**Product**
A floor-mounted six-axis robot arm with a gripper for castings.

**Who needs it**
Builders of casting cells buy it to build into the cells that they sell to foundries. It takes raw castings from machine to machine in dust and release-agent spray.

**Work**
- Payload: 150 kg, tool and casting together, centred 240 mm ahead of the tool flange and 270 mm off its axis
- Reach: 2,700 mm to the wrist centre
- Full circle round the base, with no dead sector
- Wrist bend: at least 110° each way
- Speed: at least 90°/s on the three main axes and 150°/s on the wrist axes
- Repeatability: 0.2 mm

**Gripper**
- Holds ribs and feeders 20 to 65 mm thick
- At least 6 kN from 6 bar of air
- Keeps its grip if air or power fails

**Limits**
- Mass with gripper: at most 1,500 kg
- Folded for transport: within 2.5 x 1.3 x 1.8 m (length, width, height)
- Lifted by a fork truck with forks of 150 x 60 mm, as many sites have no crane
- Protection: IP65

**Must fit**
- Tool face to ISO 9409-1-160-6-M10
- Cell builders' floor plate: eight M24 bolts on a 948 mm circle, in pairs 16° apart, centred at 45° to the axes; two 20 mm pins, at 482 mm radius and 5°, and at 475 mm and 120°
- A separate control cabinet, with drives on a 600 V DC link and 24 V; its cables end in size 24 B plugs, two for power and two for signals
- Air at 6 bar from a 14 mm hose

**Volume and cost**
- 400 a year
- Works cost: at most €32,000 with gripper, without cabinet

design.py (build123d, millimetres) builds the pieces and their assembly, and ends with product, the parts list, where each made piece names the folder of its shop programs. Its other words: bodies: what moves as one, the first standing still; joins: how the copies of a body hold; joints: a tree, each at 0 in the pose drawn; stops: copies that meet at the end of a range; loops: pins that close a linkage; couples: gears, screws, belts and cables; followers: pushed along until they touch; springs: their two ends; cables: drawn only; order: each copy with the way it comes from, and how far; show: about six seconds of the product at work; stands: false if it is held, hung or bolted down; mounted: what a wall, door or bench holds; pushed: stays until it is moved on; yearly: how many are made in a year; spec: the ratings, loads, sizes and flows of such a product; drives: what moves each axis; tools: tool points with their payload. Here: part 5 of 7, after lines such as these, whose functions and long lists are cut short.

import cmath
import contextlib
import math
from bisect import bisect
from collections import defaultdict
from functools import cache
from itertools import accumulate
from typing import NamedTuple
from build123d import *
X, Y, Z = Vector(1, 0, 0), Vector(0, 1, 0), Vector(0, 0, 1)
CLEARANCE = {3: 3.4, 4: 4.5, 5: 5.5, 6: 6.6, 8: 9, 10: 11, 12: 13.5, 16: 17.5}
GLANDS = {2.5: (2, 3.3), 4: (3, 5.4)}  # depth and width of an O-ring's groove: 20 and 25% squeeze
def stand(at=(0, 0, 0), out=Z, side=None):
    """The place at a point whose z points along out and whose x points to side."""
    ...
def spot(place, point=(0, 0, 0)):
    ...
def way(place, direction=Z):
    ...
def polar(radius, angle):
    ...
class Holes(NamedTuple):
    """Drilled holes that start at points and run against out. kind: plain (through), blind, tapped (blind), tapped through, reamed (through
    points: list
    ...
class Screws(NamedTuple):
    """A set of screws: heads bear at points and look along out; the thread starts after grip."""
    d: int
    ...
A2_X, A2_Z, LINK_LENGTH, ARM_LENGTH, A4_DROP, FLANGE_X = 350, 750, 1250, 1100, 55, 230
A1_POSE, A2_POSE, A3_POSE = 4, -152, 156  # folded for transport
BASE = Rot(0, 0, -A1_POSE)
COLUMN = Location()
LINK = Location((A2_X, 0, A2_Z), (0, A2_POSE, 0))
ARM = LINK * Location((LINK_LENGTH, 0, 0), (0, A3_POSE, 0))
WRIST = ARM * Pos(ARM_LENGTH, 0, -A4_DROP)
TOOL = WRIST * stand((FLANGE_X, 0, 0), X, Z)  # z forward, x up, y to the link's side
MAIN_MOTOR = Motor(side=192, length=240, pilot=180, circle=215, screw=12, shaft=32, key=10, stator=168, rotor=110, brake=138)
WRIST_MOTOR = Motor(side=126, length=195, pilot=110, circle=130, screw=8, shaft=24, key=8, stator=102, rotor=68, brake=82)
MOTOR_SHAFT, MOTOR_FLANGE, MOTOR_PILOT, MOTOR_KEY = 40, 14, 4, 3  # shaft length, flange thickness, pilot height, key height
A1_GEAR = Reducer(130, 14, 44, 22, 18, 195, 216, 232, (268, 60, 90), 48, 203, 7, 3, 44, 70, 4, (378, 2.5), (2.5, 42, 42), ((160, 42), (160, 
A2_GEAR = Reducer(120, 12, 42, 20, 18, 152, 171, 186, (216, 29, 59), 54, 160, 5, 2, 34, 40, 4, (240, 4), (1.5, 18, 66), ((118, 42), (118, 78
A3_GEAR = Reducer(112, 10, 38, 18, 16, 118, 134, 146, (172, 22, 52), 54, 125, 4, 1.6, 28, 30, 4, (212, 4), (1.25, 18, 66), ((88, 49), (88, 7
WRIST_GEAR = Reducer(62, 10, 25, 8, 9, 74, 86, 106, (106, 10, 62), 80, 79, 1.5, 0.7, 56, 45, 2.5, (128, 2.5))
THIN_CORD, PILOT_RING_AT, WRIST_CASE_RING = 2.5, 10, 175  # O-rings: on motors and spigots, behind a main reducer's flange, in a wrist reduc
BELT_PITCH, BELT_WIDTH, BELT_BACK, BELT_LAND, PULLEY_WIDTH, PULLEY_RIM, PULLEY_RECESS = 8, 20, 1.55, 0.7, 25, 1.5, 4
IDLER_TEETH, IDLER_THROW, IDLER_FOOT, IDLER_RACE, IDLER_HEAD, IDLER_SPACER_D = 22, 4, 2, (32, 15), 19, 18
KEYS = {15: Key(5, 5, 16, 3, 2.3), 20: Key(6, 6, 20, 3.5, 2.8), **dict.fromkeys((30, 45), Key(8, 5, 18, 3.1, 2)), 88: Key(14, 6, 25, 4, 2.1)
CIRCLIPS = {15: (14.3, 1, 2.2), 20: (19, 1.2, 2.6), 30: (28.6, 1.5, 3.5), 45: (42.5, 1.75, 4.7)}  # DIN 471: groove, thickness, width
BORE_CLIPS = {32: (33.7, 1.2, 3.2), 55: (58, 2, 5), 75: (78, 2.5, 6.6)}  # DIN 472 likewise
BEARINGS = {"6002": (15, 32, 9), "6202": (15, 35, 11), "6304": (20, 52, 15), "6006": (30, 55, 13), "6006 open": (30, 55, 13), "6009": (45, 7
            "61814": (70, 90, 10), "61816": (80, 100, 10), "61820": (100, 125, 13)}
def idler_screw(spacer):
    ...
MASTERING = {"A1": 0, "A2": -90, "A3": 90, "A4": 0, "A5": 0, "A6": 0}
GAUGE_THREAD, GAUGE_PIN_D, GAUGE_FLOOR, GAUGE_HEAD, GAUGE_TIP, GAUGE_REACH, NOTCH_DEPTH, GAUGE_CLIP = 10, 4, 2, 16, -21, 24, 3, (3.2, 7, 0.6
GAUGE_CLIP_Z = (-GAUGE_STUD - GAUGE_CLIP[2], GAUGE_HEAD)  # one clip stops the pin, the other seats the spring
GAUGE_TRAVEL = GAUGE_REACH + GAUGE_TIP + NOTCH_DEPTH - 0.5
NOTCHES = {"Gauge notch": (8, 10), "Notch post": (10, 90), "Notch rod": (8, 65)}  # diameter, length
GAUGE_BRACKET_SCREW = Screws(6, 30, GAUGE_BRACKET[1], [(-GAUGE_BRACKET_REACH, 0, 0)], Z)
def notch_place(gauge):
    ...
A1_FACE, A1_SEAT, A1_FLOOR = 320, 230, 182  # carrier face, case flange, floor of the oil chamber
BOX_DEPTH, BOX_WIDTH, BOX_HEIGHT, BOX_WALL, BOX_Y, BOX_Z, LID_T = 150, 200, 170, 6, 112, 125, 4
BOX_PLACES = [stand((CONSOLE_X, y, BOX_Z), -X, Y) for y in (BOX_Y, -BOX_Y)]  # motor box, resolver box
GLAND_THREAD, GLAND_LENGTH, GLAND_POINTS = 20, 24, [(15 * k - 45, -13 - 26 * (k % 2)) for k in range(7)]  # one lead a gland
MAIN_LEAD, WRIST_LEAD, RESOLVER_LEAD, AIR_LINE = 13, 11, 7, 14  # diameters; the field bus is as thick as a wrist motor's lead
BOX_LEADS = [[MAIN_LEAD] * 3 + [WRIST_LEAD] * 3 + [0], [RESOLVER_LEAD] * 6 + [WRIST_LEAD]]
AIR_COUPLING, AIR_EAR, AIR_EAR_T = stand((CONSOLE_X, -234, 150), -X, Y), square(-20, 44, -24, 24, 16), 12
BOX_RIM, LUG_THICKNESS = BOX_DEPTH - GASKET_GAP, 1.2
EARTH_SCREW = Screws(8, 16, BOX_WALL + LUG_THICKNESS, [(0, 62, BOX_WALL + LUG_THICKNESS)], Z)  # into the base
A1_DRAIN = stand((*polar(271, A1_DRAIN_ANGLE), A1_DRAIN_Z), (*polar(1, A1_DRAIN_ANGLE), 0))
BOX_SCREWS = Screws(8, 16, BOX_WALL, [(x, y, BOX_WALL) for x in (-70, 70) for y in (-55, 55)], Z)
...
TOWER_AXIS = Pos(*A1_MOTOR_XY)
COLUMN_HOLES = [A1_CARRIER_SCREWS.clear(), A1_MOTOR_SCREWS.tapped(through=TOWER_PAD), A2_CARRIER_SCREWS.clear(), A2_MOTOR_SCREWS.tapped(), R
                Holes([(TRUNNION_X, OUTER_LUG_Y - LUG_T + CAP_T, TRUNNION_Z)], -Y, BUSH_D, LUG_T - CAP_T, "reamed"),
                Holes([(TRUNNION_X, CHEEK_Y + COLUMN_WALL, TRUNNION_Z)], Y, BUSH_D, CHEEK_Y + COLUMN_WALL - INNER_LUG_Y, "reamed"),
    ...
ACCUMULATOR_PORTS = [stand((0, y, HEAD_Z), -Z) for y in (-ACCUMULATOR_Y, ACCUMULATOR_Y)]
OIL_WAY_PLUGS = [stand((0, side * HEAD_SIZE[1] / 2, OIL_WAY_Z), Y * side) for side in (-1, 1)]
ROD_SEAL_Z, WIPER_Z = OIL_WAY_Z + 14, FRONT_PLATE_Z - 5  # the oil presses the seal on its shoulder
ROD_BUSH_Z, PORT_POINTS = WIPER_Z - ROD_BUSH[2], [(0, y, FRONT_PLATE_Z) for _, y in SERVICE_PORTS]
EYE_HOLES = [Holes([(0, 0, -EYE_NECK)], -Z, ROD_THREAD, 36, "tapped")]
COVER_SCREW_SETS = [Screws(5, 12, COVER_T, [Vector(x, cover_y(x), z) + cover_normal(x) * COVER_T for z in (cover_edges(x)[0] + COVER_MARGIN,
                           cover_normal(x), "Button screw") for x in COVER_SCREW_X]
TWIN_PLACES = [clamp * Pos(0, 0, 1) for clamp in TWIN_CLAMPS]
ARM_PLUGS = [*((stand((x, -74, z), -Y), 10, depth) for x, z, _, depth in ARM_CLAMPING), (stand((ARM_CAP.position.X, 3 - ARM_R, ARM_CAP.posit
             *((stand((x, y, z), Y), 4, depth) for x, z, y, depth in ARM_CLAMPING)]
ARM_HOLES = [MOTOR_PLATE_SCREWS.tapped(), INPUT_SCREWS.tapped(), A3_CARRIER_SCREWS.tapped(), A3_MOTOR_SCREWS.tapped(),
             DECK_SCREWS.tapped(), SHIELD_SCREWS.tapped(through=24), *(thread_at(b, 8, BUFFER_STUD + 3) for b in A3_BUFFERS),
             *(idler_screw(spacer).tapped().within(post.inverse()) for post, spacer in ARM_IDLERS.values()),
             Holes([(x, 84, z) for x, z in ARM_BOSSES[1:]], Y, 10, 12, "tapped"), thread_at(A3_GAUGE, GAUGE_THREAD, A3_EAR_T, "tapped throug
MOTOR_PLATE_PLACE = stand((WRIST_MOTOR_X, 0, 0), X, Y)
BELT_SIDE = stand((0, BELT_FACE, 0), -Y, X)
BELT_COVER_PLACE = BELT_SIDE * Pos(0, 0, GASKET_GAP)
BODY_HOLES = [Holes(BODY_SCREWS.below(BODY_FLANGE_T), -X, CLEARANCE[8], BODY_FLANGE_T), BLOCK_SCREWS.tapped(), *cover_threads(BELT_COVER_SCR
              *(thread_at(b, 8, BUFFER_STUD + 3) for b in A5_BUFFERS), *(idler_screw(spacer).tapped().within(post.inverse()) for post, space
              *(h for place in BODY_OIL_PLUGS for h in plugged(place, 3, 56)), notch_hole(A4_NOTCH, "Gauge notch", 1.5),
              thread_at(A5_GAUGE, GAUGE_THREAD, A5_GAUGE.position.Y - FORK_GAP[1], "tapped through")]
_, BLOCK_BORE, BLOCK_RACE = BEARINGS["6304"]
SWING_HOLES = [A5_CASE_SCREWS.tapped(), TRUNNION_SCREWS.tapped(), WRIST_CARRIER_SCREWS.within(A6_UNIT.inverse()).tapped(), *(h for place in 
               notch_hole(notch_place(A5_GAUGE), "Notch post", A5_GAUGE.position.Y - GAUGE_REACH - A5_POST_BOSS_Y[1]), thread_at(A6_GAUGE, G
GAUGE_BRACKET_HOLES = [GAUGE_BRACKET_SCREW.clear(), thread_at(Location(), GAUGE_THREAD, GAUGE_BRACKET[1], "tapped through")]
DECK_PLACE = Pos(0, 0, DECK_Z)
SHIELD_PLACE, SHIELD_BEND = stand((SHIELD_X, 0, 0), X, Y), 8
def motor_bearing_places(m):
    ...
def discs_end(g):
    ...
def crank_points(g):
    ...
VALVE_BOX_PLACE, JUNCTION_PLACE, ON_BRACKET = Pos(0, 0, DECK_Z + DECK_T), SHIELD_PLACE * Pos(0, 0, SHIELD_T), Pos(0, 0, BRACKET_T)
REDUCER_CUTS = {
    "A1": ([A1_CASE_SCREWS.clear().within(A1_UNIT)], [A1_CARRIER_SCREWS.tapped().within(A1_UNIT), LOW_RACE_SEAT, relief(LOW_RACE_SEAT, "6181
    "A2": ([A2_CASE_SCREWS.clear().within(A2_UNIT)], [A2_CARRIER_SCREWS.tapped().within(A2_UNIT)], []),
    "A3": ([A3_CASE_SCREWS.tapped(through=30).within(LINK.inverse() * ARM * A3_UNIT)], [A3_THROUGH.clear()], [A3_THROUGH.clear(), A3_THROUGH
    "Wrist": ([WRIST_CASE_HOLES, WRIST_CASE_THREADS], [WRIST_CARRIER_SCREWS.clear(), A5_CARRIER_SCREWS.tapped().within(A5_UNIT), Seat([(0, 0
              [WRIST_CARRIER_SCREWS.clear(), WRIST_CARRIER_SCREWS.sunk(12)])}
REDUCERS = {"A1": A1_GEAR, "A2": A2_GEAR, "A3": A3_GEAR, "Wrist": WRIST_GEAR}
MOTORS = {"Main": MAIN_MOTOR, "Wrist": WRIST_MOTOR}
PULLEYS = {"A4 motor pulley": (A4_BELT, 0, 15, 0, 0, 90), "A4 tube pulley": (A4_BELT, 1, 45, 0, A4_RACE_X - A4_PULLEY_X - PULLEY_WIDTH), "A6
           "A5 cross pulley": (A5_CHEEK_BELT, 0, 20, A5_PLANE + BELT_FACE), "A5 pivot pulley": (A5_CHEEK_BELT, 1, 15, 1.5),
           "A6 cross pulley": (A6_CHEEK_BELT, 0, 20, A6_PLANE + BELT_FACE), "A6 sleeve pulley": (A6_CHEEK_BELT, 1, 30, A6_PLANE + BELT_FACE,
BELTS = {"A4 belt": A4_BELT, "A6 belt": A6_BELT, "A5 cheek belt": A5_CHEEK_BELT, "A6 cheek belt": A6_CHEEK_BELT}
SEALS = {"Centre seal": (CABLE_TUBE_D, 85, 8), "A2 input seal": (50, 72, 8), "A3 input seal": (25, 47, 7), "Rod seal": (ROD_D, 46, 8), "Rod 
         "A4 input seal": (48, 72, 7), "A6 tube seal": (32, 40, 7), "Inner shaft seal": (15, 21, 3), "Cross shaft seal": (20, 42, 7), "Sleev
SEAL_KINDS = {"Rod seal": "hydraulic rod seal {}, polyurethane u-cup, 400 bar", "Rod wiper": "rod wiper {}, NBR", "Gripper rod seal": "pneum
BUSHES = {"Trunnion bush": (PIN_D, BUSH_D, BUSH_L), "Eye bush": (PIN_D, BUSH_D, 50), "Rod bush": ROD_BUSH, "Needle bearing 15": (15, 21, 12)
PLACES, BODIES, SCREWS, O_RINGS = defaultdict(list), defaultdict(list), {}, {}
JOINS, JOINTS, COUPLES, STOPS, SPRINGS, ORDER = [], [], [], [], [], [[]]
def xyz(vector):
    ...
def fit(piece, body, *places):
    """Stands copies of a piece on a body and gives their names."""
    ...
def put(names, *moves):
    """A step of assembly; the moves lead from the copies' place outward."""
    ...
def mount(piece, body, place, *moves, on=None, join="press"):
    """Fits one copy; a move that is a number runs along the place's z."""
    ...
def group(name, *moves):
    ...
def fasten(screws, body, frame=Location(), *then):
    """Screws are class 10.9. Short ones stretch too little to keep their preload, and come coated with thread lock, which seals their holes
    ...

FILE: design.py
def ring_in(inside, cord, body, place, move):
    piece = f"O-ring {inside:g}x{cord:g}"
    O_RINGS[piece] = inside, cord
    mount(piece, body, place, move)


def face_ring(inside, cord, body, place):
    """An O-ring in the groove of a face that looks along the place's z."""
    ring_in(inside, cord, body, place * Pos(0, 0, cord / 2 - GLANDS[cord][0]), 60)


def hinge(name, on, moves, place, **more):
    JOINTS.append({"name": name, "type": "hinge", "on": on, "moves": moves, "at": xyz(place.position), "axis": xyz(way(place)), **more})


def spindle(name, on, place):
    hinge(name, on, name, place)
    return name


def couple(follows, drive, between, ratio=None, **more):
    COUPLES.append({"follows": follows, "drive": drive, "between": between, **({"ratio": ratio} if ratio else {}), **more})


def bearing(code, place, travel, shaft_body, housing_body, shaft=None, housing=None):
    rings = fit(f"Bearing {code} inner ring", shaft_body, place) + fit(f"Bearing {code} outer ring", housing_body, place)
    put(rings, way(place) * travel)
    JOINS.extend([copy, seat, "press"] for copy, seat in zip(rings, (shaft, housing)) if seat)
    return rings[0]


def key_in(seat, body, place, *then):
    key = next(k for k in KEYS.values() if k.corners == seat.corners)
    return mount(key.name, body, place * seat.place, key.height + 1, *then)


def motor(label, body, rotor_body, place, rotor_place):
    """Gives the stator's and the rotor's name."""
    names = [name for part in ("frame", "cover", "power plug", "resolver plug", "brake", "resolver", "cap") for name in fit(f"{label} motor {part}", body, place)]
    names += fit(f"{label} motor bearing", body, *(place * p for p in motor_bearing_places(MOTORS[label])))
    names += fit(f"{label} motor stator", body, place) + fit(f"{label} motor rotor", rotor_body, rotor_place)
    put(names, way(place) * -100)
    face_ring(MOTORS[label].pilot, THIN_CORD, body, place)
    return names[-2:]


def set_screw(m, body, place, travel):
    fasten(Screws(6, SET_SCREW_L, 0, [(m.shaft / 2 + MOTOR_KEY + SET_SCREW_L, 0, SET_SCREW_Z)], X, "Set screw"), body, place, way(place, X) * travel)


def reducer(label, axis, place, move, carrier_body, case_body, sense, crank=None):
    """sense: how the case turns about the unit's z, seen from the carrier, when the axis turns by +1. crank: its piece and body, if it is the input."""
    g, part = REDUCERS[label], f"{label} reducer"
    races = [place * Pos(0, 0, z) for z in (g.front - g.race, discs_end(g))]
    pins = fit(f"{part} ring pins", case_body, place)
    names = pins + fit(f"{part} case", case_body, place) + fit(f"{part} outer race", case_body, *races) + fit(f"{part} seal", case_body, place * Pos(0, 0, g.nose))
    names += fit(f"{part} carrier", carrier_body, place) + fit(f"{part} hold flange", carrier_body, place) + fit(f"{part} inner race", carrier_body, *races)
    cranks = [(crank[1], fit(crank[0], crank[1], place)[0])] if crank else [
        (body := spindle(f"{axis} crank {k + 1}", carrier_body, at), fit(f"{part} crankshaft", body, at)[0]) for k, at in enumerate(place * Pos(p) for p in crank_points(g))]
    for side, which in ((-1, "rear"), (1, "front")):
        body = spindle(f"{axis} {which} disc", cranks[0][0], place * Pos(crank_points(g)[0]) * Pos(side * g.throw, 0))
        names += fit(f"{part} {which} disc", body, place * Pos(side * g.throw, 0))
        couple(body, axis, [names[-1], pins[0]], -sense * g.pins, unit=True)
    for crank_body, name in cranks:
        couple(crank_body, body, [name, names[-1]], -1, unit=True)
    with group(f"{axis} reducer", move):
        put(names + [name for _, name in cranks], move)
        face_ring(*g.face_ring, carrier_body, place * stand(out=-Z))
        if g.spur:
            depth, width = GLANDS[g.cord]
            ring_in(2 * (g.case - depth), g.cord, case_body, place * Pos(0, 0, g.flange[2] + PILOT_RING_AT + width / 2), 80)
        else:
            face_ring(WRIST_CASE_RING, g.cord, case_body, place * Pos(0, 0, g.length))
    return cranks[0][1]


def pinion_motor(axis, body, place, pinion_place, p, screws, frame):
    rotor = spindle(f"{axis} rotor", body, place)
    with group(f"{axis} motor", way(place) * -420):
        pair = motor("Main", body, rotor, place, pinion_place)
        name = mount(f"{axis} pinion", rotor, pinion_place, 60)
        set_screw(MAIN_MOTOR, rotor, pinion_place, hub_of(p.section) / 2)
    fasten(screws, body, frame)
    return name, pair


def keyed(piece, body, place, seat, at, travel, shaft):
    """A pulley or gear on its key; at: where it starts along the shaft."""
    key_in(seat, body, place)
    return mount(piece, body, place * Pos(0, 0, at), travel, on=shaft)


def clip(d, body, place, at, *moves):
    shaft = next(name for name in BODIES[body] if name in (f"{body}-1", f"{body[:2]} quill-1"))
    return mount(f"Circlip {d}", body, place * Pos(0, 0, at), *moves, on=shaft, join="snap")


def idler(name, belt, body, post, spacer, flipped, travel, pulley_body, pulley_copy, belt_copy):
    """flipped: its post looks against the z of the belt's place."""
    centre = post * Pos(-IDLER_THROW, 0) * Rot(0, 0, belt.groove(1) * (-1 if flipped else 1))
    if spacer:
        mount(f"Idler spacer {spacer}", body, post * Pos(0, 0, -IDLER_FOOT - spacer), travel)
    wheel = fit("Idler wheel", spindle(name, body, centre), centre)
    put(wheel + fit("Idler eccentric", body, post), way(post) * travel)
    fasten(idler_screw(spacer), body, post, way(post) * travel)
    couple(name, pulley_body, [wheel[0], pulley_copy], belt=belt_copy)


def seal(piece, body, place, at, oil, travel, seat):
    """A shaft seal that starts at a z of the place and opens toward the oil, +1 or -1 along z; it comes from the side of travel."""
    mount(piece, body, place * stand((0, 0, at + SEALS[piece][2] * (oil < 0)), Z * oil), way(place) * travel, on=seat)


def notch(axis, piece, body, place, casting):
    NOTCH_COPIES[axis] = mount(piece, body, place, 30, on=casting)


def gauge(axis, body, place):
    name, zero = f"{axis} gauge pin", MASTERING[axis] - {"A1": A1_POSE, "A2": A2_POSE, "A3": A3_POSE}.get(axis, 0)
    with group(f"{axis} gauge", way(place) * 40):
        cartridge = mount("Gauge cartridge", body, place)
        spring = mount("Gauge spring", body, place * Pos(0, 0, GAUGE_FLOOR), 30)
        with group(name, way(place) * 50):
            plunger = mount("Gauge pin", name, place)
            mount("Gauge clip", name, place * Pos(0, 0, GAUGE_CLIP_Z[1]), way(place, X) * 10, on=plunger, join="snap")
        retainer = mount("Gauge clip", name, place * Pos(0, 0, GAUGE_CLIP_Z[0]), way(place, X) * 10, on=plunger, join="snap")
    JOINTS.append({"name": name, "type": "slide", "on": body, "moves": name, "at": xyz(place.position), "axis": xyz(-way(place)), "range": [0, GAUGE_TRAVEL], **({"after": {axis: zero}} if zero else {})})
    STOPS.extend([{"joint": name, "at": 0, "between": [retainer, cartridge]}, {"joint": name, "at": GAUGE_TRAVEL, "between": [plunger, NOTCH_COPIES[axis]]}])
    SPRINGS.append({"copy": spring, "from": [body, xyz(spot(place, (0, 0, GAUGE_FLOOR)))], "to": [name, xyz(spot(place, (0, 0, GAUGE_HEAD)))]})


def conduit_holder(piece, body, place):
    mount(piece, body, place, 40)
    fasten(clamp_screw(place), body, Location(), way(place) * 120)


SET_SCREW_L = 6
MOTOR_PAIRS, NOTCH_COPIES = {}, {}

hinge("A1", "base", "column", COLUMN, range=[-185 - A1_POSE, 185 - A1_POSE])
hinge("A2", "column", "link", LINK * stand(out=Y), range=[0, -A2_POSE])
hinge("A3", "link", "arm", ARM * stand(out=Y), range=[-119 - A3_POSE, 0])
hinge("A4", "arm", "wrist", ARM * A4_UNIT, range=[-350, 350])
hinge("A5", "wrist", "swing", WRIST * stand(out=Y), range=[-SWING_LIMIT, SWING_LIMIT])
hinge("A6", "swing", "flange", TOOL, range=[-350, 350])


def gland_name(lead):
    return f"Cable gland {lead}" if lead else "Gland plug"


def lay_base():
    frame = mount("Base frame", "base", BASE)
    mount("Cable tube", "base", BASE, 60, on=frame)
    mount("Taper plug", "base", BASE * A1_DRAIN, 30)
    mount("Air coupling", "base", BASE * AIR_COUPLING, 50)
    stop = BASE * STOP
    JOINTS.append({"name": "trailing stop", "type": "slide", "on": "base", "moves": "trailing stop", "at": xyz(stop.position), "axis": xyz(way(stop, X)), "range": [-STOP_TRAVEL, STOP_TRAVEL]})
    with group("stop slider", Z * 60):
        mount("Stop slider", "trailing stop", stop)
        for place, at in zip(SLIDER_BUFFERS, (-STOP_TRAVEL, STOP_TRAVEL)):
            STOPS.append({"joint": "trailing stop", "at": at, "between": [mount("Buffer", "trailing stop", stop * place, 16), frame]})
    mount("Stop cover", "base", stop, 60)
    fasten(STOP_SCREWS, "base", stop)
    for place, leads, socket in zip((BASE * p for p in BOX_PLACES), BOX_LEADS, ("Motor socket", "Cabinet socket")):
        with group(f"box {len(PLACES['Connector box']) + 1}", way(place) * 50):
            mount("Connector box", "base", place)
            for lead, point in zip(leads, GLAND_POINTS):
                mount(gland_name(lead), "base", place * stand((*point, 0), -Z, Y), 20)
        fasten(BOX_SCREWS, "base", place, way(place) * BOX_DEPTH)
        mount("Earth lug", "base", place * Pos(EARTH_SCREW.below(LUG_THICKNESS)[0]), BOX_DEPTH + 10)
        fasten(EARTH_SCREW, "base", place, way(place) * BOX_DEPTH)
        if RESOLVER_LEAD in leads:
            mount("Resolver board", "base", place * Pos(0, 0, BOARD_Z), BOX_DEPTH)
            fasten(BOARD_SCREWS, "base", place, way(place) * BOX_DEPTH)
        mount("Lid gasket", "base", place * Pos(0, 0, BOX_RIM), 20)
        mount("Box lid", "base", place * LID_PLACE, 20)
        fasten(LID_SCREWS, "base", place)
        for seat in (place * LID_PLACE * p for p in SOCKET_PLACES):
            mount(socket, "base", seat, 40)
            fasten(SOCKET_SCREWS, "base", seat)


def lay_column():
    crank = reducer("A1", "A1", A1_UNIT, Z * 300, "column", "base", 1)
    fasten(A1_CASE_SCREWS, "base")
    notch("A1", "Notch post", "base", BASE * notch_place(A1_GAUGE), "Base frame-1")
    centre, body = stand((0, 0, A1_FACE), Z, way(A1_UNIT, X)), spindle("A1 centre gear", "column", A1_UNIT)
    # The wheel goes on at the bench, so that the force of its fit passes through no bearing
    with group("A1 centre gear", Z * 140):
        gear = mount("A1 centre gear", body, centre)
        wheel = keyed("A1 wheel", body, centre, CENTRE_GEAR_KEY, WHEEL_Z - A1_FACE, 80, gear)
        bearing("61816", centre * Pos(0, 0, -34), -30, body, "column", gear, "A1 reducer carrier-1")
    with group("column", Z * 140):
        column = mount("Column", "column", COLUMN)
        mount("Centre seal", "column", stand((0, 0, TOP_RACE_Z + 19), -Z), 100, on=column)
        bearing("61816", Pos(0, 0, TOP_RACE_Z), -100, body, "column", gear, column)
        race = bearing("61814", TOWER_AXIS * Pos(0, 0, PINION_RACE_Z), 600, "A1 rotor", "column", housing=column)
        mount("Stop pin", "column", Pos(STOP_PIN_R, 0), -60, on=column)
    fasten(A1_CARRIER_SCREWS, "column", COLUMN, Z * 680)
    mount("Roof plug", "column", ROOF_PLUG, 30, on=column)
    for name, (side, _) in GUARD_SIDES.items():
        mount(name, "base", BASE, way(BASE, Y) * side * 600)
        for screws in GUARD_SCREW_SETS[side]:
            fasten(screws, "base", BASE)
    conduit_holder("Motor conduit clamp", "column", FOOT_CLAMP)
    pinion_place = stand(A1_MOTOR.position, -Z, (*polar(1, A1_MOTOR_ANGLE + 180 + 180 / A1_STAGE[1]), 0))
    name, MOTOR_PAIRS["A1"] = pinion_motor("A1", "column", A1_MOTOR, pinion_place, A1_PINION, A1_MOTOR_SCREWS, COLUMN)
    JOINS.append([race, name, "press"])
    couple(body, "A1 crank 1", [gear, crank], -A1_GEAR.spur[2] / A1_GEAR.spur[1])
    couple("A1 rotor", body, [name, wheel], -A1_STAGE[2] / A1_STAGE[1])
    for place in (stand((TRUNNION_X, INNER_LUG_Y, TRUNNION_Z), Y), stand((TRUNNION_X, OUTER_LUG_Y, TRUNNION_Z), -Y)):
        mount("Trunnion bush", "column", place, -60, on=column)
    mount("A2 input seal", "column", stand((A2_X, 50, A2_Z), -Y), -300, on=column)
    mount("Screw plug", "column", A1_FILLER, 20)
    gauge("A1", "column", A1_GAUGE)
    for place in A2_BUFFERS:
        mount("Buffer", "column", place, 16, -Y * 60)


def lay_link():
    with group("link arm", -Y * 700):
        mount("Link arm", "link", LINK)
        mount("Buffer", "link", LINK * A2_LUG_BUFFER, 40)
        for axis, place in (("A2", A2_NOTCH), ("A3", A3_NOTCH)):
            notch(axis, "Gauge notch", "link", LINK * place, "Link arm-1")
        for place in (*A2_OIL_PLUGS, *A3_OIL_PLUGS):
            mount("Taper plug", "link", LINK * place, 30)
        crank = reducer("A2", "A2", A2_UNIT, Y * 100, "column", "link", -1)
        fasten(A2_CASE_SCREWS, "link")
    fasten(A2_CARRIER_SCREWS, "column")
    name, MOTOR_PAIRS["A2"] = pinion_motor("A2", "column", A2_MOTOR, stand(A2_MOTOR.position, -Y, X), A2_PINION, A2_MOTOR_SCREWS, COLUMN)
    couple("A2 rotor", "A2 crank 1", [name, crank], -A2_GEAR.spur[2] / A2_GEAR.spur[1])
    for place in OIL_TUBES:
        mount("Oil tube", "column", place, 260)
    mount("A2 guard", "column", A2_AXIS, way(A2_AXIS, polar(60, 75)))
    for screws in A2_GUARD_SCREW_SETS:
        fasten(screws, "column")


def lay_counterbalance():
    eye, ahead = BALANCER * Pos(0, 0, BALANCER_SPAN), way(BALANCER)
    hinge("counterbalance", "column", "counterbalance", TRUNNION_AXIS * Pos(0, 0, BALANCER_Y), range=[-32, 4])
    JOINTS.append({"name": "piston rod", "type": "slide", "on": "counterbalance", "moves": "piston rod", "at": xyz(eye.position), "axis": xyz(ahead), "range": [-113, 110]})
    body = "counterbalance"
    with group("counterbalance", ahead * -1000):
        head = mount("Cylinder head", body, BALANCER)
        mount("Rod seal", body, BALANCER * stand((0, 0, ROD_SEAL_Z), -Z), 60, on=head)
        mount("Rod bush", body, BALANCER * Pos(0, 0, ROD_BUSH_Z), 30, on=head)
        mount("Rod wiper", body, BALANCER * Pos(0, 0, WIPER_Z), 20, on=head)
        with group("barrel", ahead * -20):
            mount("Cylinder barrel", body, BALANCER)
            ring_in(BARREL_RING, THIN_CORD, body, BALANCER * Pos(0, 0, BARREL_END - GLANDS[THIN_CORD][0] + THIN_CORD / 2), 20)
        fasten(BARREL_SCREWS, body, BALANCER)
        for place in OIL_WAY_PLUGS:
            mount("Screw plug", body, BALANCER * place, 20)
        for place in ACCUMULATOR_PORTS:
            mount(f"Bonded seal M{ACCUMULATOR_THREAD}", body, BALANCER * place, 300)
            mount("Accumulator", body, BALANCER * place * Pos(0, 0, BONDED_SEAL_T), 300)
        mount("Front plate", body, BALANCER * Pos(0, 0, FRONT_PLATE_Z), 20)
        fasten(HEAD_SCREWS, body, BALANCER)
        for (piece, _), point in zip(SERVICE_PORTS, PORT_POINTS):
            mount(f"Bonded seal M{PORT_THREAD}", body, BALANCER * Pos(point), 30)
            mount(piece, body, BALANCER * Pos(point) * Pos(0, 0, BONDED_SEAL_T), 40)
        with group("piston rod", ahead * -650):
            mount("Piston rod", "piston rod", eye)
            ring_in(ROD_LAND - 4, THIN_CORD, "piston rod", eye * Pos(0, 0, PISTON_FRONT - 4), -50)
            piston = mount("Balancer piston", "piston rod", eye, -60)
            mount("Piston seal", "piston rod", eye * Pos(0, 0, PISTON_SEAL_Z), -30, on=piston)
            for z, travel in zip(GUIDE_STRIP_Z, (-20, 460)):
                mount("Guide strip", "piston rod", eye * Pos(0, 0, z + 0.05), travel, on=piston, join="snap")
        mount("Barrel cap", body, BALANCER, -20)
        fasten(BARREL_CAP_SCREWS, body, BALANCER)
        mount("Breather", body, BALANCER * BREATHER, 20)
        name = mount("Rod eye", "piston rod", eye, 60)
        mount("Eye bush", "piston rod", eye * stand((-25, 0, 0), X), 70, on=name)
        mount("Front shell", body, BALANCER * Pos(0, 0, BAND_WIDTH / 2), -400)
        band = mount("Balancer band", body, BALANCER, -60)
        with group("rear can", ahead * -20):
            can = mount("Rear shell", body, BALANCER * Pos(0, 0, REAR_PLATE_Z))
            mount("Rear plate", body, BALANCER * Pos(0, 0, REAR_PLATE_Z - REAR_PLATE_T), -20, on=can, join="weld")
        put(fit("Tie rod", body, *(BALANCER * Pos(p) for p in TIE_RODS)), ahead * -600)
        for z, side in ((FRONT_PLATE_Z + FRONT_PLATE_T, 1), (REAR_PLATE_Z - REAR_PLATE_T, -1)):
            put(fit("Nut", body, *(BALANCER * stand((*p, z), Z * side) for p in TIE_RODS)), ahead * 30 * side)
    for y, side in ((INNER_LUG_Y + LUG_T - CAP_T, -1), (OUTER_LUG_Y - LUG_T + CAP_T, 1)):
        mount("Trunnion pin", body, stand((TRUNNION_X, y, TRUNNION_Z), Y * side), -340, on=band)
    mount("Pin cap", "column", stand((TRUNNION_X, OUTER_LUG_Y - LUG_T + CAP_T, TRUNNION_Z), -Y), 20, on="Column-1")
    pin_end = LINK * stand((CRANK_PIN[0], FORK_Y[2] + CAP_T, CRANK_PIN[1]), -Y)
    mount("Crank pin", "link", pin_end * Pos(0, 0, -PIN_LENGTH), 300, on="Link arm-1")
    mount("Pin cap", "link", pin_end, 20, on="Link arm-1")


def lay_arm():
    with group("arm", Y * 400):
        arm = mount("Arm housing", "arm", ARM)
        for place, _, _ in ARM_PLUGS:
            mount("Taper plug", "arm", ARM * place, 40)
        mount("A3 input seal", "arm", ARM * A3_UNIT * Pos(0, 0, -20), 40, on=arm)
        crank = reducer("A3", "A3", ARM * A3_UNIT, -Y * 80, "arm", "link", 1)
        fasten(A3_CARRIER_SCREWS, "arm", ARM)
        for place in A3_BUFFERS:
            mount("Buffer", "arm", ARM * place, 16, -Y * 120)
    fasten(A3_CASE_SCREWS, "link", LINK)
    name, MOTOR_PAIRS["A3"] = pinion_motor("A3", "arm", ARM * A3_MOTOR, ARM * A3_MOTOR, A3_PINION, A3_MOTOR_SCREWS, ARM)
    couple("A3 rotor", "A3 crank 1", [name, crank], -A3_GEAR.spur[2] / A3_GEAR.spur[1])
    mount("Arm cap", "arm", ARM * ARM_CAP, 30, on=arm)
    mount("Air fitting", "arm", ARM * ARM_CAP * Pos(0, 0, ARM_CAP_FLOOR), 30)
    with group("input housing", way(ARM, X) * 30):
        housing = mount("Wrist input housing", "arm", ARM * A4_AXIS)
        seal("A4 input seal", "arm", ARM * A4_AXIS, A4_SEAL_X, 1, 20, housing)
        ring_in(INPUT_PILOT - 4, THIN_CORD, "arm", ARM * A4_AXIS * Pos(0, 0, ARM_FRONT - 3.6), -20)
    fasten(INPUT_SCREWS, "arm", ARM)
    for place in INPUT_PLUGS:
        mount("Screw plug", "arm", ARM * place, 20)

def quill_and_belt(axis, quill_sizes, wheel):
    """Goes in while the arm's back is open, so that the belt is laid on both pulleys by hand."""
    (belt, plane), place = ARM_BELTS[axis], ARM * WRIST_MOTORS[axis]
    rotor, at = spindle(f"{axis} rotor", "arm", place), plane.position.X - WRIST_MOTOR_X
    with group(f"{axis} quill", way(place) * -160):
        shaft = mount(f"{axis} quill", rotor, place)
        driver = keyed(f"{axis} motor pulley", rotor, place, quill_sizes[1], at, 90, shaft)
        for z in quill_clips(round(plane.position.X)):
            clip(15, rotor, place, z, 60)
        bearing("6202", ARM * stand((BEARING_WALL[0], 0, WRIST_MOTOR_Z[axis]), X), 30, rotor, "arm", shaft, "Arm housing-1")
    name = mount(f"{axis} belt", "arm", ARM * plane, -140)
    couple(rotor, f"{axis} tube", [driver, wheel], belt=name)
    idler(f"{axis} idler", belt, "arm", ARM * ARM_IDLERS[axis][0], ARM_IDLERS[axis][1], True, 140, f"{axis} tube", wheel, name)


def lay_wrist():
    """A4 turns the wrist; the middle tube drives A6 and the inner shaft A5, through mitre gears and two belts in the cheek."""
    ahead, side, line = way(ARM, X), -Y, ARM * A4_AXIS
    a6_line, a5_line, cheek, nose = line * Rot(0, 0, 180), ARM * stand(A4_AXIS.position, X, -Y), WRIST * A5_AXIS, WRIST * stand(out=X, side=Z)
    cross = {axis: WRIST * place for axis, place in CROSS_AXES.items()}
    for name, on, place in (("A4 tube", "arm", line), ("A6 tube", "wrist", line), ("A5 shaft", "wrist", line), ("A6 cross shaft", "wrist", cross["A6"]), ("A5 cross shaft", "wrist", cross["A5"]),
                            ("A5 pivot shaft", "wrist", cheek), ("A6 sleeve", "swing", cheek), ("A6 input shaft", "swing", nose)):
        spindle(name, on, place)
    race = bearing("6009", line * Pos(0, 0, A4_RACE_X), -140, "A4 tube", "arm", housing="Arm housing-1")
    mount("Bore circlip 75", "arm", line * Pos(0, 0, A4_RACE_X - BORE_CLIPS[75][1]), -140, on="Arm housing-1", join="snap")
    with group("A4 tube", ahead * 900):
        a4_tube = mount("A4 tube", "A4 tube", line, on=race)
        mount("Needle bearing 30", "A4 tube", line * Pos(0, 0, A4_PULLEY_X - 5), -20, on=a4_tube)
        seal("A6 tube seal", "A4 tube", line, A4_END - 12, 1, 20, a4_tube)
        key_in(A4_TUBE_KEYS[1], "A4 tube", line)
    reducer("Wrist", "A4", ARM * A4_UNIT, ahead * 80, "arm", "wrist", 1, ("Wrist reducer hollow crank", "A4 tube"))
    fasten(WRIST_CARRIER_SCREWS, "arm", ARM * A4_UNIT)
    key_in(A4_TUBE_KEYS[0], "A4 tube", line, ahead * -150)
    a4_pulley = mount("A4 tube pulley", "A4 tube", line * Pos(0, 0, A4_PULLEY_X), -140, on=a4_tube)
    clip(45, "A4 tube", line, A4_PULLEY_X - CIRCLIPS[45][1], -120)
    quill_and_belt("A4", A4_QUILL, a4_pulley)
    with group("wrist", ahead * 1000):
        body = mount("Wrist body", "wrist", WRIST)
        notch("A4", "Gauge notch", "wrist", WRIST * A4_NOTCH, body)
        for place in BODY_OIL_PLUGS:
            mount("Taper plug", "wrist", WRIST * place, 30)
        with group("A6 tube", ahead * -80):
            a6_tube = mount("A6 tube", "A6 tube", a6_line)
            bearing("6006 open", a6_line * Pos(0, 0, A6_RACE_X), 60, "A6 tube", "wrist", a6_tube, body)
            mount("Steady bush", "A6 tube", a6_line * Pos(0, 0, STEADY_X), A6_PULLEY_X - STEADY_X - 30, on=a6_tube)
            for z, travel in ((A6_PULLEY_X - 5, -20), (A6_TUBE_END - 16, 20)):
                mount("Needle bearing 15", "A6 tube", a6_line * Pos(0, 0, z), travel, on=a6_tube)
            seal("Inner shaft seal", "A6 tube", a6_line, A6_TUBE_END - 3.5, 1, 20, a6_tube)
            key_in(A6_TUBE_KEYS[1], "A6 tube", a6_line)
        mount("Bore circlip 55", "wrist", line * Pos(0, 0, A6_RACE_X - BORE_CLIPS[55][1]), -950, on=body, join="snap")  # takes the mitre gear's thrust
        a6_gear = mount("Keyed mitre gear", "A6 tube", WRIST * stand((A6_APEX, 0, 0), -X, Z), -42, side * 200, on=a6_tube)
        clip(30, "A6 tube", a6_line, ARM_LENGTH + A6_APEX - MITRE_FRONT, 20, side * 200)
        gear_place = WRIST * stand((A5_APEX, 0, 0), -X, -Y)
        a5_gear = mount("Pinned mitre gear", "A5 shaft", gear_place, side * 200)
        a5_shaft = mount("A5 shaft", "A5 shaft", a5_line, -1200)
        clip(15, "A5 shaft", nose, NOSE_RACE_X - CIRCLIPS[15][1], 60)
        bearing("6002", nose * Pos(0, 0, NOSE_RACE_X), 60, "A5 shaft", "wrist", housing=body)
        clip(15, "A5 shaft", nose, NOSE_CLIP_X, 60)
        mount("Bore circlip 32", "wrist", nose * Pos(0, 0, NOSE_CLIP_X), 60, on=body, join="snap")
        mount("Sealing cap", "wrist", nose * Pos(0, 0, NOSE_CLIP_X + 5), 60, on=body)
        mount("Cross pin", "A5 shaft", gear_place * stand((1 - MITRE_HUB / 2, 0, MITRE_PIN_Z), X), 200, on=a5_gear)
        with group("bearing block", side * 140):
            block, gears = mount("Bearing block", "wrist", cheek), {}
            for axis, turn in (("A6", 0), ("A5", 90)):
                name, place = f"{axis} cross shaft", cross[axis]
                seal("Cross shaft seal", "wrist", place, -BELT_FACE - BLOCK_RACE - 8, -1, 40, block)
                for z, travel in ((-BLOCK_FRONT, -30), (-BELT_FACE - BLOCK_RACE, 30)):
                    bearing("6304", place * Pos(0, 0, z), travel, name, "wrist", f"{name}-1", block)
                mount("Shim 20", name, place * Pos(0, 0, -BLOCK_FRONT - SHIM), -20)
                mount(name, name, place, -160)
                gears[axis] = mount("Pinned mitre gear", name, place * Rot(0, 0, turn), -40)
                mount("Cross pin", name, place * Rot(0, 0, turn) * stand((1 - MITRE_HUB / 2, 0, MITRE_PIN_Z), X), 50 if turn else -50, on=gears[axis])
        fasten(BLOCK_SCREWS, "wrist", WRIST)
        for place in A5_BUFFERS:
            mount("Buffer", "wrist", WRIST * place, 16, ahead * 250)
        with group("swing", ahead * 300):
            swing = mount("Swing housing", "swing", WRIST)
            for place in SWING_OIL_PLUGS:
                mount("Taper plug", "swing", WRIST * place, 30)
            with group("A6 input", ahead * 140):
                shaft = mount("A6 input shaft", "A6 input shaft", nose)
                bearing("6009 open", nose * Pos(0, 0, A6_RACE), -120, "A6 input shaft", "swing", shaft, swing)
                input_gear = keyed("Keyed mitre gear", "A6 input shaft", nose, A6_INPUT_KEYS[0], 0, -40, shaft)
                clip(30, "A6 input shaft", nose, MITRE_FRONT - CIRCLIPS[30][1], -20)
                key_in(A6_INPUT_KEYS[1], "A6 input shaft", nose)
            reducer("Wrist", "A6", WRIST * A6_UNIT, ahead * 80, "swing", "flange", 1, ("Wrist reducer crank", "A6 input shaft"))
            fasten(WRIST_CARRIER_SCREWS, "swing", WRIST * A6_UNIT)
            reducer("Wrist", "A5", WRIST * A5_UNIT, Y * 80, "wrist", "swing", -1, ("Wrist reducer crank", "A5 pivot shaft"))
            fasten(A5_CASE_SCREWS, "swing", WRIST)
            notch("A5", "Notch post", "swing", WRIST * notch_place(A5_GAUGE), swing)
        with group("trunnion", side * 140):
            trunnion = mount("Swing trunnion", "swing", cheek)
            ring_in(96, THIN_CORD, "swing", cheek * Pos(0, 0, TRUNNION_RING_Z + GLANDS[THIN_CORD][1] / 2), -30)
            seal("Sleeve seal", "swing", cheek, -BELT_FACE - 21, -1, 40, trunnion)
            for code, z, travel in (("6006 open", PLUG_FLOOR, -30), ("6006", -BELT_FACE - 13, 30)):
                bearing(code, cheek * Pos(0, 0, z), travel, "A6 sleeve", "swing", "A6 sleeve-1", trunnion)
            mount("Shim 30", "A6 sleeve", cheek * Pos(0, 0, PLUG_FLOOR - SHIM), -20)
            sleeve = mount("A6 sleeve", "A6 sleeve", cheek, -120)
            seal("Inner shaft seal", "A6 sleeve", cheek, 22.5, -1, -20, sleeve)
            sleeve_gear = keyed("Keyed mitre gear", "A6 sleeve", cheek, A6_SLEEVE_KEYS[0], 0, -40, sleeve)
            clip(30, "A6 sleeve", cheek, MITRE_FRONT - CIRCLIPS[30][1], -20)
            mount("Needle bearing 15", "A6 sleeve", cheek * Pos(0, 0, A6_PLANE + PULLEY_WIDTH - 12), 20, on=sleeve)
        fasten(TRUNNION_SCREWS, "swing", WRIST)
        seal("Pivot seal", "wrist", cheek, 0.5 - PIVOT_SEAL_Y, -1, 60, body)
        bearing("61820", cheek * Pos(0, 0, -BELT_FACE - 13), 60, "swing", "wrist", trunnion, body)
        with group("pivot shaft", Y * 360):
            pivot = mount("A5 pivot shaft", "A5 pivot shaft", cheek)
            key_in(A5_PIVOT_KEYS[0], "A5 pivot shaft", cheek)
            clip(15, "A5 pivot shaft", cheek, -A5_FAR - WRIST_GEAR.length - CIRCLIPS[15][1], -20)
        mount("Round cover", "wrist", WRIST * ROUND_COVER_PLACE, 80)
        fasten(ROUND_COVER_SCREWS, "wrist", WRIST)
        fasten(A5_CARRIER_SCREWS, "wrist", WRIST, Y * 20)
        mount("Round cap", "wrist", WRIST * ROUND_COVER_PLACE, 20, on="Round cover-1")
        mount("Screw plug", "wrist", WRIST * ROUND_COVER_PLACE * ROUND_CAP_PLUG, 20)
        for axis, plane, shaft, seat, first in (("A6", A6_PLANE, sleeve, A6_SLEEVE_KEYS[1], A6_CROSS_SHAFT), ("A5", A5_PLANE, pivot, A5_PIVOT_KEYS[1], A5_CROSS_SHAFT)):
            follower, driver = shaft[:-2], f"{axis} cross shaft"
            wheel = keyed(f"{axis} {follower.split()[1]} pulley", follower, cheek, seat, plane, 80, shaft)
            if shaft == sleeve:
                clip(30, follower, cheek, plane + PULLEY_WIDTH - PULLEY_RECESS, 60)
            belt = mount(f"{axis} cheek belt", "wrist", cross[axis] * Pos(0, 0, plane), 80)
            couple(driver, follower, [keyed(f"{axis} cross pulley", driver, cross[axis], first[1], plane, 80, f"{driver}-1"), wheel], belt=belt)
            clip(20, driver, cross[axis], plane + PULLEY_WIDTH, 60)
            idler(f"{axis} cheek idler", BELTS[belt[:-2]], "wrist", WRIST * CHEEK_IDLERS[axis][0], CHEEK_IDLERS[axis][1], False, 80, follower, wheel, belt)
        clip(15, "A5 pivot shaft", cheek, A5_PLANE + PULLEY_WIDTH, 20)
    for p in BODY_SCREWS.points:
        fasten(BODY_SCREWS._replace(points=[p]), "wrist", WRIST, way(WRIST, (0, p.Y, p.Z)) / 4, way(WRIST, (0, max(p.Y, 0), p.Z)) * 1.5)
    mount("Belt cover gasket", "wrist", WRIST * BELT_SIDE, 80)
    mount("Belt cover", "wrist", WRIST * BELT_COVER_PLACE, 80)
    fasten(BELT_COVER_SCREWS, "wrist", WRIST)
    mount("Screw plug", "wrist", WRIST * BELT_COVER_PLUG, 20)
    with group("tool flange", ahead * 70):
        flange = mount("Tool flange", "flange", TOOL)
        notch("A6", "Notch rod", "flange", WRIST * A6_NOTCH, flange)
    fasten(FLANGE_SCREWS, "flange", TOOL)
    couple("A6 sleeve", "A6 input shaft", [sleeve_gear, input_gear], -1)
    couple("A6 tube", "A6 cross shaft", [a6_gear, gears["A6"]], 1)
    couple("A5 shaft", "A5 cross shaft", [a5_gear, gears["A5"]], 1)
    # the three motors at the arm's back
    clip(30, "A6 tube", a6_line, A6_PULLEY_X + PULLEY_WIDTH, -130)
    key_in(A6_TUBE_KEYS[0], "A6 tube", a6_line, ahead * -120)
    a6_pulley = mount("A6 tube pulley", "A6 tube", a6_line * Pos(0, 0, A6_PULLEY_X), -120, on=a6_tube)
    clip(30, "A6 tube", a6_line, A6_PULLEY_X - CIRCLIPS[30][1], -100)
    quill_and_belt("A6", A6_QUILL, a6_pulley)
    with group("coupling", ahead * -60):
        mount("Coupling", "A5 shaft", ARM * WRIST_MOTORS["A5"], on=a5_shaft, join="clamp")
        fasten(COUPLING_SCREW, "A5 shaft", ARM * WRIST_MOTORS["A5"], way(ARM * WRIST_MOTORS["A5"], Y) * 10)
    for point in PLATE_DOWELS:
        mount("Plate dowel", "arm", ARM * stand(point, -X) * Pos(0, 0, -PLATE_DOWEL[1] / 2), 20, on="Arm housing-1")
    mount("Motor plate", "arm", ARM * MOTOR_PLATE_PLACE, -40)
    fasten(MOTOR_PLATE_SCREWS, "arm", ARM)
    for axis, rotor in (("A4", "A4 rotor"), ("A5", "A5 shaft"), ("A6", "A6 rotor")):
        place = ARM * WRIST_MOTORS[axis]
        with group(f"{axis} motor", ahead * -60):
            MOTOR_PAIRS[axis] = motor("Wrist", "arm", rotor, place, place)
        fasten(WRIST_MOTOR_SCREWS[axis], "arm", ARM)
        set_screw(WRIST_MOTOR, rotor, place, MOTOR_PLATE[1][0])
    for place in KEY_HOLE_PLUGS:
        mount("Taper plug", "arm", ARM * place, 20)
    for place in IDLER_PLUGS:
        mount("Access plug", "arm", ARM * place, 240)


def lay_gripper():
    ahead = way(TOOL)
    JOINTS.append({"name": "gripper", "type": "slide", "on": "flange", "moves": "jaw", "at": xyz(spot(TOOL, (0, 0, ROD_END))), "axis": xyz(ahead), "range": [0, GRIPPER_STROKE]})
    STOPS.extend({"joint": "gripper", "at": at, "between": ["Gripper piston-1", end]} for at, end in ((0, "Gripper end cap-1"), (GRIPPER_STROKE, "Gripper housing-1")))
    mount("Dowel", "flange", TOOL * Pos(TOOL_CIRCLE, 0, -10), 20, on="Tool flange-1")
    mount("Gripper adapter", "flange", TOOL, 20)
    fasten(TOOL_SCREWS, "flange", TOOL, ahead * 20)
    mount("Gripper end cap", "flange", TOOL, 20)
    ring_in(GRIPPER_BORE - 4, THIN_CORD, "flange", TOOL * Pos(0, 0, CAP_END + 4), 20)
    fasten(END_CAP_SCREWS, "flange", TOOL)
    with group("cylinder", ahead * 20):
        housing = mount("Gripper housing", "flange", TOOL)
        mount("Gripper rod seal", "flange", TOOL * stand((0, 0, STROKE_END + GRIPPER_SEAL[1]), -Z), 130, on=housing)
        with group("piston", ahead * -250):
            mount("Jaw rod", "jaw", TOOL)
            ring_in(20, 3, "jaw", TOOL * Pos(0, 0, PISTON_END - 2), -40)
            mount("Gripper piston", "jaw", TOOL, -40)
            ring_in(GRIPPER_BORE - 7, 4, "jaw", TOOL * Pos(0, 0, PISTON_START + 11.7), -30)
    with group("fixed jaw", ahead * 100):
        mount("Fixed jaw", "flange", TOOL)
        mount("Gripper front", "flange", TOOL, -20)
        fasten(JAW_SCREWS, "flange", TOOL)
    fasten(GRIPPER_SCREWS, "flange", TOOL, ahead * 40)
    mount("Moving jaw", "jaw", TOOL, 150)
    fasten(MOVING_JAW_SCREW, "jaw", TOOL, ahead * 100)
    for piece, place in zip(("Air fitting", "Check valve"), AIR_PORTS):
        mount(piece, "flange", TOOL * place, 20)
    for place in SIDE_PLACES:
        mount("Side plate", "flange", TOOL * place, 30)
        fasten(SIDE_PLATE_SCREWS, "flange", TOOL * place)
    bracket = TOOL * BRACKET_PLACE
    put(fit("Spacer", "flange", *(bracket * Pos(x, y, -SPACER_L) for x, y, _ in BRACKET_SCREWS.points)), way(bracket) * 20)
    with group("valve bracket", way(bracket) * 40):
        mount("Valve bracket", "flange", bracket)
        for piece, screws in (("Tool valve", TOOL_VALVE_SCREWS), ("Tool sensor box", TOOL_SENSOR_SCREWS)):
            mount(piece, "flange", bracket * ON_BRACKET, 20)
            fasten(screws, "flange", bracket)
        conduit_holder("Hose clamp", "flange", bracket * HOSE_CLAMP)
    fasten(BRACKET_SCREWS, "flange", bracket)


def lay_fittings():
    with group("supply deck", way(ARM) * 80):
        mount("Supply deck", "arm", ARM * DECK_PLACE)
        mount("Valve box", "arm", ARM * VALVE_BOX_PLACE, 20)
        fasten(VALVE_BOX_SCREWS, "arm", ARM)
        mount("Regulator", "arm", ARM * REGULATOR, -40)
        mount("Regulator knob", "arm", ARM * REGULATOR, 30, on="Regulator-1")
        conduit_holder("Conduit clamp", "arm", ARM * ELBOW_CLAMP)
        conduit_holder("Motor conduit clamp", "arm", ARM * ARM_CLAMP)
    fasten(DECK_SCREWS, "arm", ARM)
    with group("hose shield", way(ARM, X) * 30, Y * 200):
        mount("Hose shield", "arm", ARM * SHIELD_PLACE)
        mount("Junction box", "arm", ARM * JUNCTION_PLACE, 20)
        fasten(JUNCTION_SCREWS, "arm", ARM)
    fasten(SHIELD_SCREWS, "arm", ARM)
    for place in TWIN_PLACES:
        mount("Twin clamp", "link", LINK * place, 200)
        fasten(TWIN_SCREWS, "link", LINK * place, -Y * 200)
    mount("Link cover", "link", LINK, -Y * 60)
    for screws in COVER_SCREW_SETS:
        fasten(screws, "link", LINK)
    for place in RIM_CLAMPS:
        conduit_holder("Conduit clamp", "column", place)
    for piece, place, screws in (("Conduit outlet", OUTLET, OUTLET_SCREWS), ("Rear cover", REAR_COVER_PLACE, REAR_COVER_SCREWS)):
        mount(piece, "column", place, 30)
        fasten(screws, "column", place)
    for (x, y, side), screws in zip(POCKET_FACES, POCKET_SCREW_SETS):
        with group(f"fork pocket {side}", Y * side * 40):
            pocket = mount("Fork pocket", "column", stand((x, y, POCKET_Z), Z * side, X))
            mount("Pocket bar", "column", stand((x + sum(POCKET_HOLES) / 2, y, POCKET_BOLT_Z), Z * side, X), -Z * 20, on=pocket, join="weld")
        fasten(screws, "column")
    for place in COLUMN_PLUGS:
        mount("Screw plug", "column", place, 20)
    gauge("A2", "column", A2_GAUGE)
    gauge("A3", "arm", ARM * A3_GAUGE)
    gauge("A5", "wrist", WRIST * A5_GAUGE)
    mount("Gauge bracket", "arm", ARM * A4_GAUGE, 30)
    fasten(GAUGE_BRACKET_SCREW, "arm", ARM * A4_GAUGE)
    gauge("A4", "arm", ARM * A4_GAUGE)
    gauge("A6", "swing", WRIST * A6_GAUGE)


BODIES["base"] = []
for lay in (lay_base, lay_column, lay_link, lay_counterbalance, lay_arm, lay_wrist, lay_gripper, lay_fittings):
    lay()

# ---------------------------------------------------------------- parts list
ORANGE, SILVER, BLACK, STEEL = "#f2650f paint", "#c8c6bf paint", "#17181a paint", "steel"
# The A356 castings come from the foundry solution treated and aged (T6), which the plans have no step for
MADE = {
    ("ductile iron", ORANGE): ["Base frame", "Column"],
    ("aluminium A356", ORANGE): ["Link arm", "Arm housing"],
    ("ductile iron", SILVER): ["Rod eye"],
    ("aluminium A356", SILVER): ["Wrist input housing", "Wrist body", "Swing housing", "Belt cover"],
    ("aluminium A356", BLACK): ["Connector box"],
    ("ductile iron", BLACK): ["Balancer band"],
    ("ductile iron", "zinc steel"): ["Fixed jaw"],
    ("steel DC01", BLACK): [*GUARD_SIDES, "A2 guard", "Link cover", "Front shell", "Rear shell"],
    ("mild steel S235", BLACK): ["Box lid", "Rear cover"],
    ("structural steel S355", BLACK): ["Front plate", "Rear plate", "Fork pocket", "Pocket bar", "Stop cover"],
    ("rubber NBR", "black rubber"): ["Lid gasket", "Belt cover gasket"],
    ("aluminium 6061-T6", ORANGE): ["Motor plate"],
    ("aluminium 6061-T6", SILVER): ["Round cover", "Round cap", "Arm cap"],
    ("aluminium 6061-T6", "aluminium"): ["Bearing block", "Gripper adapter", "Gripper end cap", "Gripper housing", "Gripper piston", "Gripper front", "Side plate"],
    ("aluminium 5052-H32", "aluminium"): ["Supply deck", "Hose shield", "Valve bracket"],
    ("steel C45", STEEL): ["Cable tube", "Cylinder head", "Cylinder barrel", "Barrel cap", "Balancer piston", "A4 tube", "A6 tube", "A4 quill", "A6 quill", "A5 cross shaft", "A6 cross shaft", "A6 sleeve",
                           "A6 input shaft", "Swing trunnion", "Tool flange", "Jaw rod", "Moving jaw"],
    ("steel C45", "blackened steel"): ["Pin cap", "Tie rod", "Stop slider", "Stop pin"],
    ("steel C45", "zinc steel"): ["Gauge cartridge", "Gauge bracket"],
    ("stainless steel 303", "stainless steel"): ["Gauge pin", *NOTCHES],
    ("stainless steel 304", "stainless steel"): ["Gauge spring"],
    ("alloy steel 42CrMo4", STEEL): ["Piston rod", "Trunnion pin", "Crank pin", "A5 pivot shaft"],
    ("hardened shaft steel", STEEL): ["A5 shaft"],
    ("case-hardening steel 16MnCr5", STEEL): ["A1 centre gear", "A1 wheel", "A1 pinion", "A2 pinion", "A3 pinion", "Pinned mitre gear", "Keyed mitre gear"],
    ("FR4", "green plastic"): ["Resolver board"],
}
STANDARDS = {"Cap screw": "ISO4762", "Button screw": "ISO7380", "Hexagon bolt": "ISO4017", "Set screw": "ISO4026"}


def threads(*features, male=False):
    """The threads of tapped holes, or of studs that would fill them."""
    return [{"male": male, "d": f.d, "pitch": f.pitch, "from": xyz(p), "to": xyz(Vector(p) - f.out * f.depth)} for f in features if isinstance(f, Holes) and "tapped" in f.kind for p in f.points]


def stud(d, length, z=0, fine=False):
    return threads(Holes([(0, 0, z)], Z, d, length, "tapped", fine), male=True)


def bought(name, grams, material="steel", finish=STEEL, threads=(), **more):
    return {"bought": name, "material": material, "finish": finish, "grams": grams, **({"threads": threads} if threads else {}), **more}


PIECES = {name: {"folder": name.lower().replace(" ", "_"), "material": material, "finish": finish} for (material, finish), names in MADE.items() for name in names}
PIECES |= {name: {"bought": f"{STANDARDS[kind]} M{d}x{length}"} for name, (kind, d, length) in SCREWS.items()}
PIECES |= {"Nut": {"bought": "ISO4032 M12"}, "Dowel": {"bought": "ISO2338 10x20"}, "Cross pin": {"bought": "ISO2338 5x40"}, "Gauge clip": {"bought": "DIN6799 3.2"},
           "Plate dowel": {"bought": "ISO2338 8x24"}}

for name, features, studs in (("Column", COLUMN_HOLES[-2:], []), ("Arm housing", ARM_HOLES[-1:], []), ("Wrist body", BODY_HOLES[-1:], []), ("Gauge bracket", GAUGE_BRACKET_HOLES, []),
                              ("Swing housing", SWING_HOLES[-1:], []), ("Gauge cartridge", [], stud(GAUGE_THREAD, 7, -3)), ("Rod eye", EYE_HOLES, []),
                              ("Balancer piston", [Holes([(0, 0, PISTON_FRONT - 9)], Z, ROD_THREAD, PISTON_L - 9, "tapped")], []),
                              ("Gripper piston", [Holes([(0, 0, PISTON_END - 4)], Z, ROD_THREAD, PISTON_END - PISTON_START - 4, "tapped")], []), ("Jaw rod", [], stud(ROD_THREAD, 24, PISTON_END - 5)),
                              ("Piston rod", [], stud(ROD_THREAD, 24, 30 - EYE_NECK) + stud(ROD_THREAD, 24, PISTON_THREAD_END))):
    PIECES[name]["threads"] = threads(*features) + studs

MOTOR_NAMES = {"Main": "AC servo motor 600 V DC link, 27 Nm, 5.2 kW, 22 A, peak 65 Nm at 53 A, with 24 V holding brake of 60 Nm, resolver and PT1000",
               "Wrist": "AC servo motor 600 V DC link, 11 Nm, 2.3 kW, 8 A, peak 26 Nm at 19 A, with 24 V holding brake of 13 Nm, resolver and PT1000"}
MOTOR_PARTS = {"frame": (6000, 2100, "aluminium", BLACK), "cover": (2300, 800, "aluminium", BLACK), "power plug": (150, 140, "zinc", "nickel"), "resolver plug": (150, 140, "zinc", "nickel"),
               "stator": (9500, 3000, "steel", "copper"),
               "rotor": (7500, 2500, "steel", STEEL), "bearing": (280, 130, "steel", STEEL), "brake": (2800, 700, "steel", STEEL), "resolver": (250, 200, "steel", "copper"), "cap": (15, 15, "aluminium", "aluminium")}
PIECES |= {f"{label} motor {part}": bought(MOTOR_NAMES[label], row[k], *row[2:]) for k, label in enumerate(MOTORS) for part, row in MOTOR_PARTS.items()}
REDUCER_NAMES = {"A1": "hollow cycloidal reducer 48:1, 8800 Nm, with main bearings", "A2": "cycloidal reducer 198:1, 7000 Nm, with main bearings",
                 "A3": "cycloidal reducer 198:1, 4400 Nm, with main bearings", "Wrist": "cycloidal reducer 80:1, 1000 Nm, with main bearings"}
REDUCER_GRAMS = {"case": (35000, 24000, 15000, 4500), "ring pins": (2600, 1300, 780, 79), "carrier": (40000, 21000, 9700, 2600), "hold flange": (30000, 17000, 9200, 1500),
                 "front disc": (12000, 7700, 4500, 770), "rear disc": (12000, 7700, 4500, 770), "crankshaft": (2700, 1900, 1300, 0), "crank": (0, 0, 0, 1100),
                 "hollow crank": (0, 0, 0, 480), "inner race": (1900, 1300, 780, 210), "outer race": (1500, 1100, 630, 170), "seal": (110, 84, 56, 21)}
for k, label in enumerate(REDUCERS):
    PIECES |= {f"{label} reducer {part}": bought(REDUCER_NAMES[label], grams[k], *(("rubber FKM", "black rubber") if part == "seal" else ())) for part, grams in REDUCER_GRAMS.items() if grams[k]}
    for part, cuts in zip(("case", "carrier"), REDUCER_CUTS[label]):
        if threads(*cuts):
            PIECES[f"{label} reducer {part}"]["threads"] = threads(*cuts)
for label, finish in zip(REDUCERS, (ORANGE, ORANGE, ORANGE, SILVER)):
    PIECES[f"{label} reducer case"]["finish"] = finish
BEARING_GRAMS = {"6002": 30, "6202": 45, "6304": 140, "6006": 120, "6009": 240, "61814": 140, "61816": 150, "61820": 310}
PIECES |= {f"Bearing {code} {part} ring": bought("deep groove ball bearing {}, {} x {} x {}".format(code if "open" in code else f"{code}-2RS", *sizes), BEARING_GRAMS[code.split()[0]] / 2)
           for code, sizes in BEARINGS.items() for part in ("inner", "outer")}
PIECES |= {name: bought(f"timing pulley round-tooth 8 mm, 20 wide, {belt[end]} teeth, bore {bore} with keyway {KEYS[bore].width}", round(belt[end] ** 2 * 0.9 - bore**2 * 0.15)) for name, (belt, end, bore, *_) in PULLEYS.items()}
PIECES |= {name: bought(f"timing belt round-tooth 8 mm, 20 wide, endless, {belt.teeth * BELT_PITCH} long, {belt.teeth} teeth", belt.teeth, "rubber", "black rubber", flexible=True) for name, belt in BELTS.items()}
PIECES |= {name: bought(SEAL_KINDS.get(name, "rotary shaft seal {}, NBR").format("{} x {} x {}".format(*sizes)), sizes[1] * sizes[2] // 24, "rubber", "black rubber") for name, sizes in SEALS.items()}
PIECES |= {name: bought("{} {} x {} x {}".format("drawn cup needle bearing" if "Needle" in name else "wrapped composite bush", *sizes), sizes[1] * sizes[2] // 20) for name, sizes in BUSHES.items()}
PIECES |= {name: bought(f"O-ring {inside:g} x {cord:g}, NBR", round((inside + cord) * cord**2 * 0.003, 1), "rubber NBR", "black rubber") for name, (inside, cord) in O_RINGS.items()}
PIECES |= {k.name: bought(f"parallel key DIN6885 A {k.width} x {k.height} x {k.length}, steel C45", round(k.width * k.height * k.length / 140)) for k in KEYS.values()}
PIECES |= {f"Circlip {d}": bought(f"shaft circlip DIN 471 {d} x {thick}, groove {groove} x {thick + 0.1:g}", round(d * thick * wide / 65, 1), "spring steel", "blackened steel", flexible=True) for d, (groove, thick, wide) in CIRCLIPS.items()}
PIECES |= {
    **{f"Bore circlip {d}": bought(f"bore circlip DIN 472 {d} x {thick}, groove {groove} x {thick + 0.1:g}", round(d * thick * wide / 60, 1), "spring steel", "blackened steel", flexible=True)
       for d, (groove, thick, wide) in BORE_CLIPS.items()},
    **{f"Shim {d}": bought(f"shim ring DIN 988 {d} x {outside} x {SHIM}", 1.3) for d, outside in SHIMS.items()},
    **{name: bought(f"eccentric tensioning pulley, round-tooth 8 mm, 20 wide, {IDLER_TEETH} teeth, on sealed ball bearings", grams) for name, grams in (("Idler wheel", 190), ("Idler eccentric", 95))},
    **{f"Idler spacer {n}": bought(f"steel spacer sleeve {CLEARANCE[6]} x {IDLER_SPACER_D} x {n}", round(1.7 * n), finish="zinc steel") for _, n in (*ARM_IDLERS.values(), *CHEEK_IDLERS.values()) if n},
    "Access plug": bought("socket taper plug M20 x 1.5, coated with sealant", 20, finish="zinc steel", threads=stud(GLAND_THREAD, 10, fine=True)),
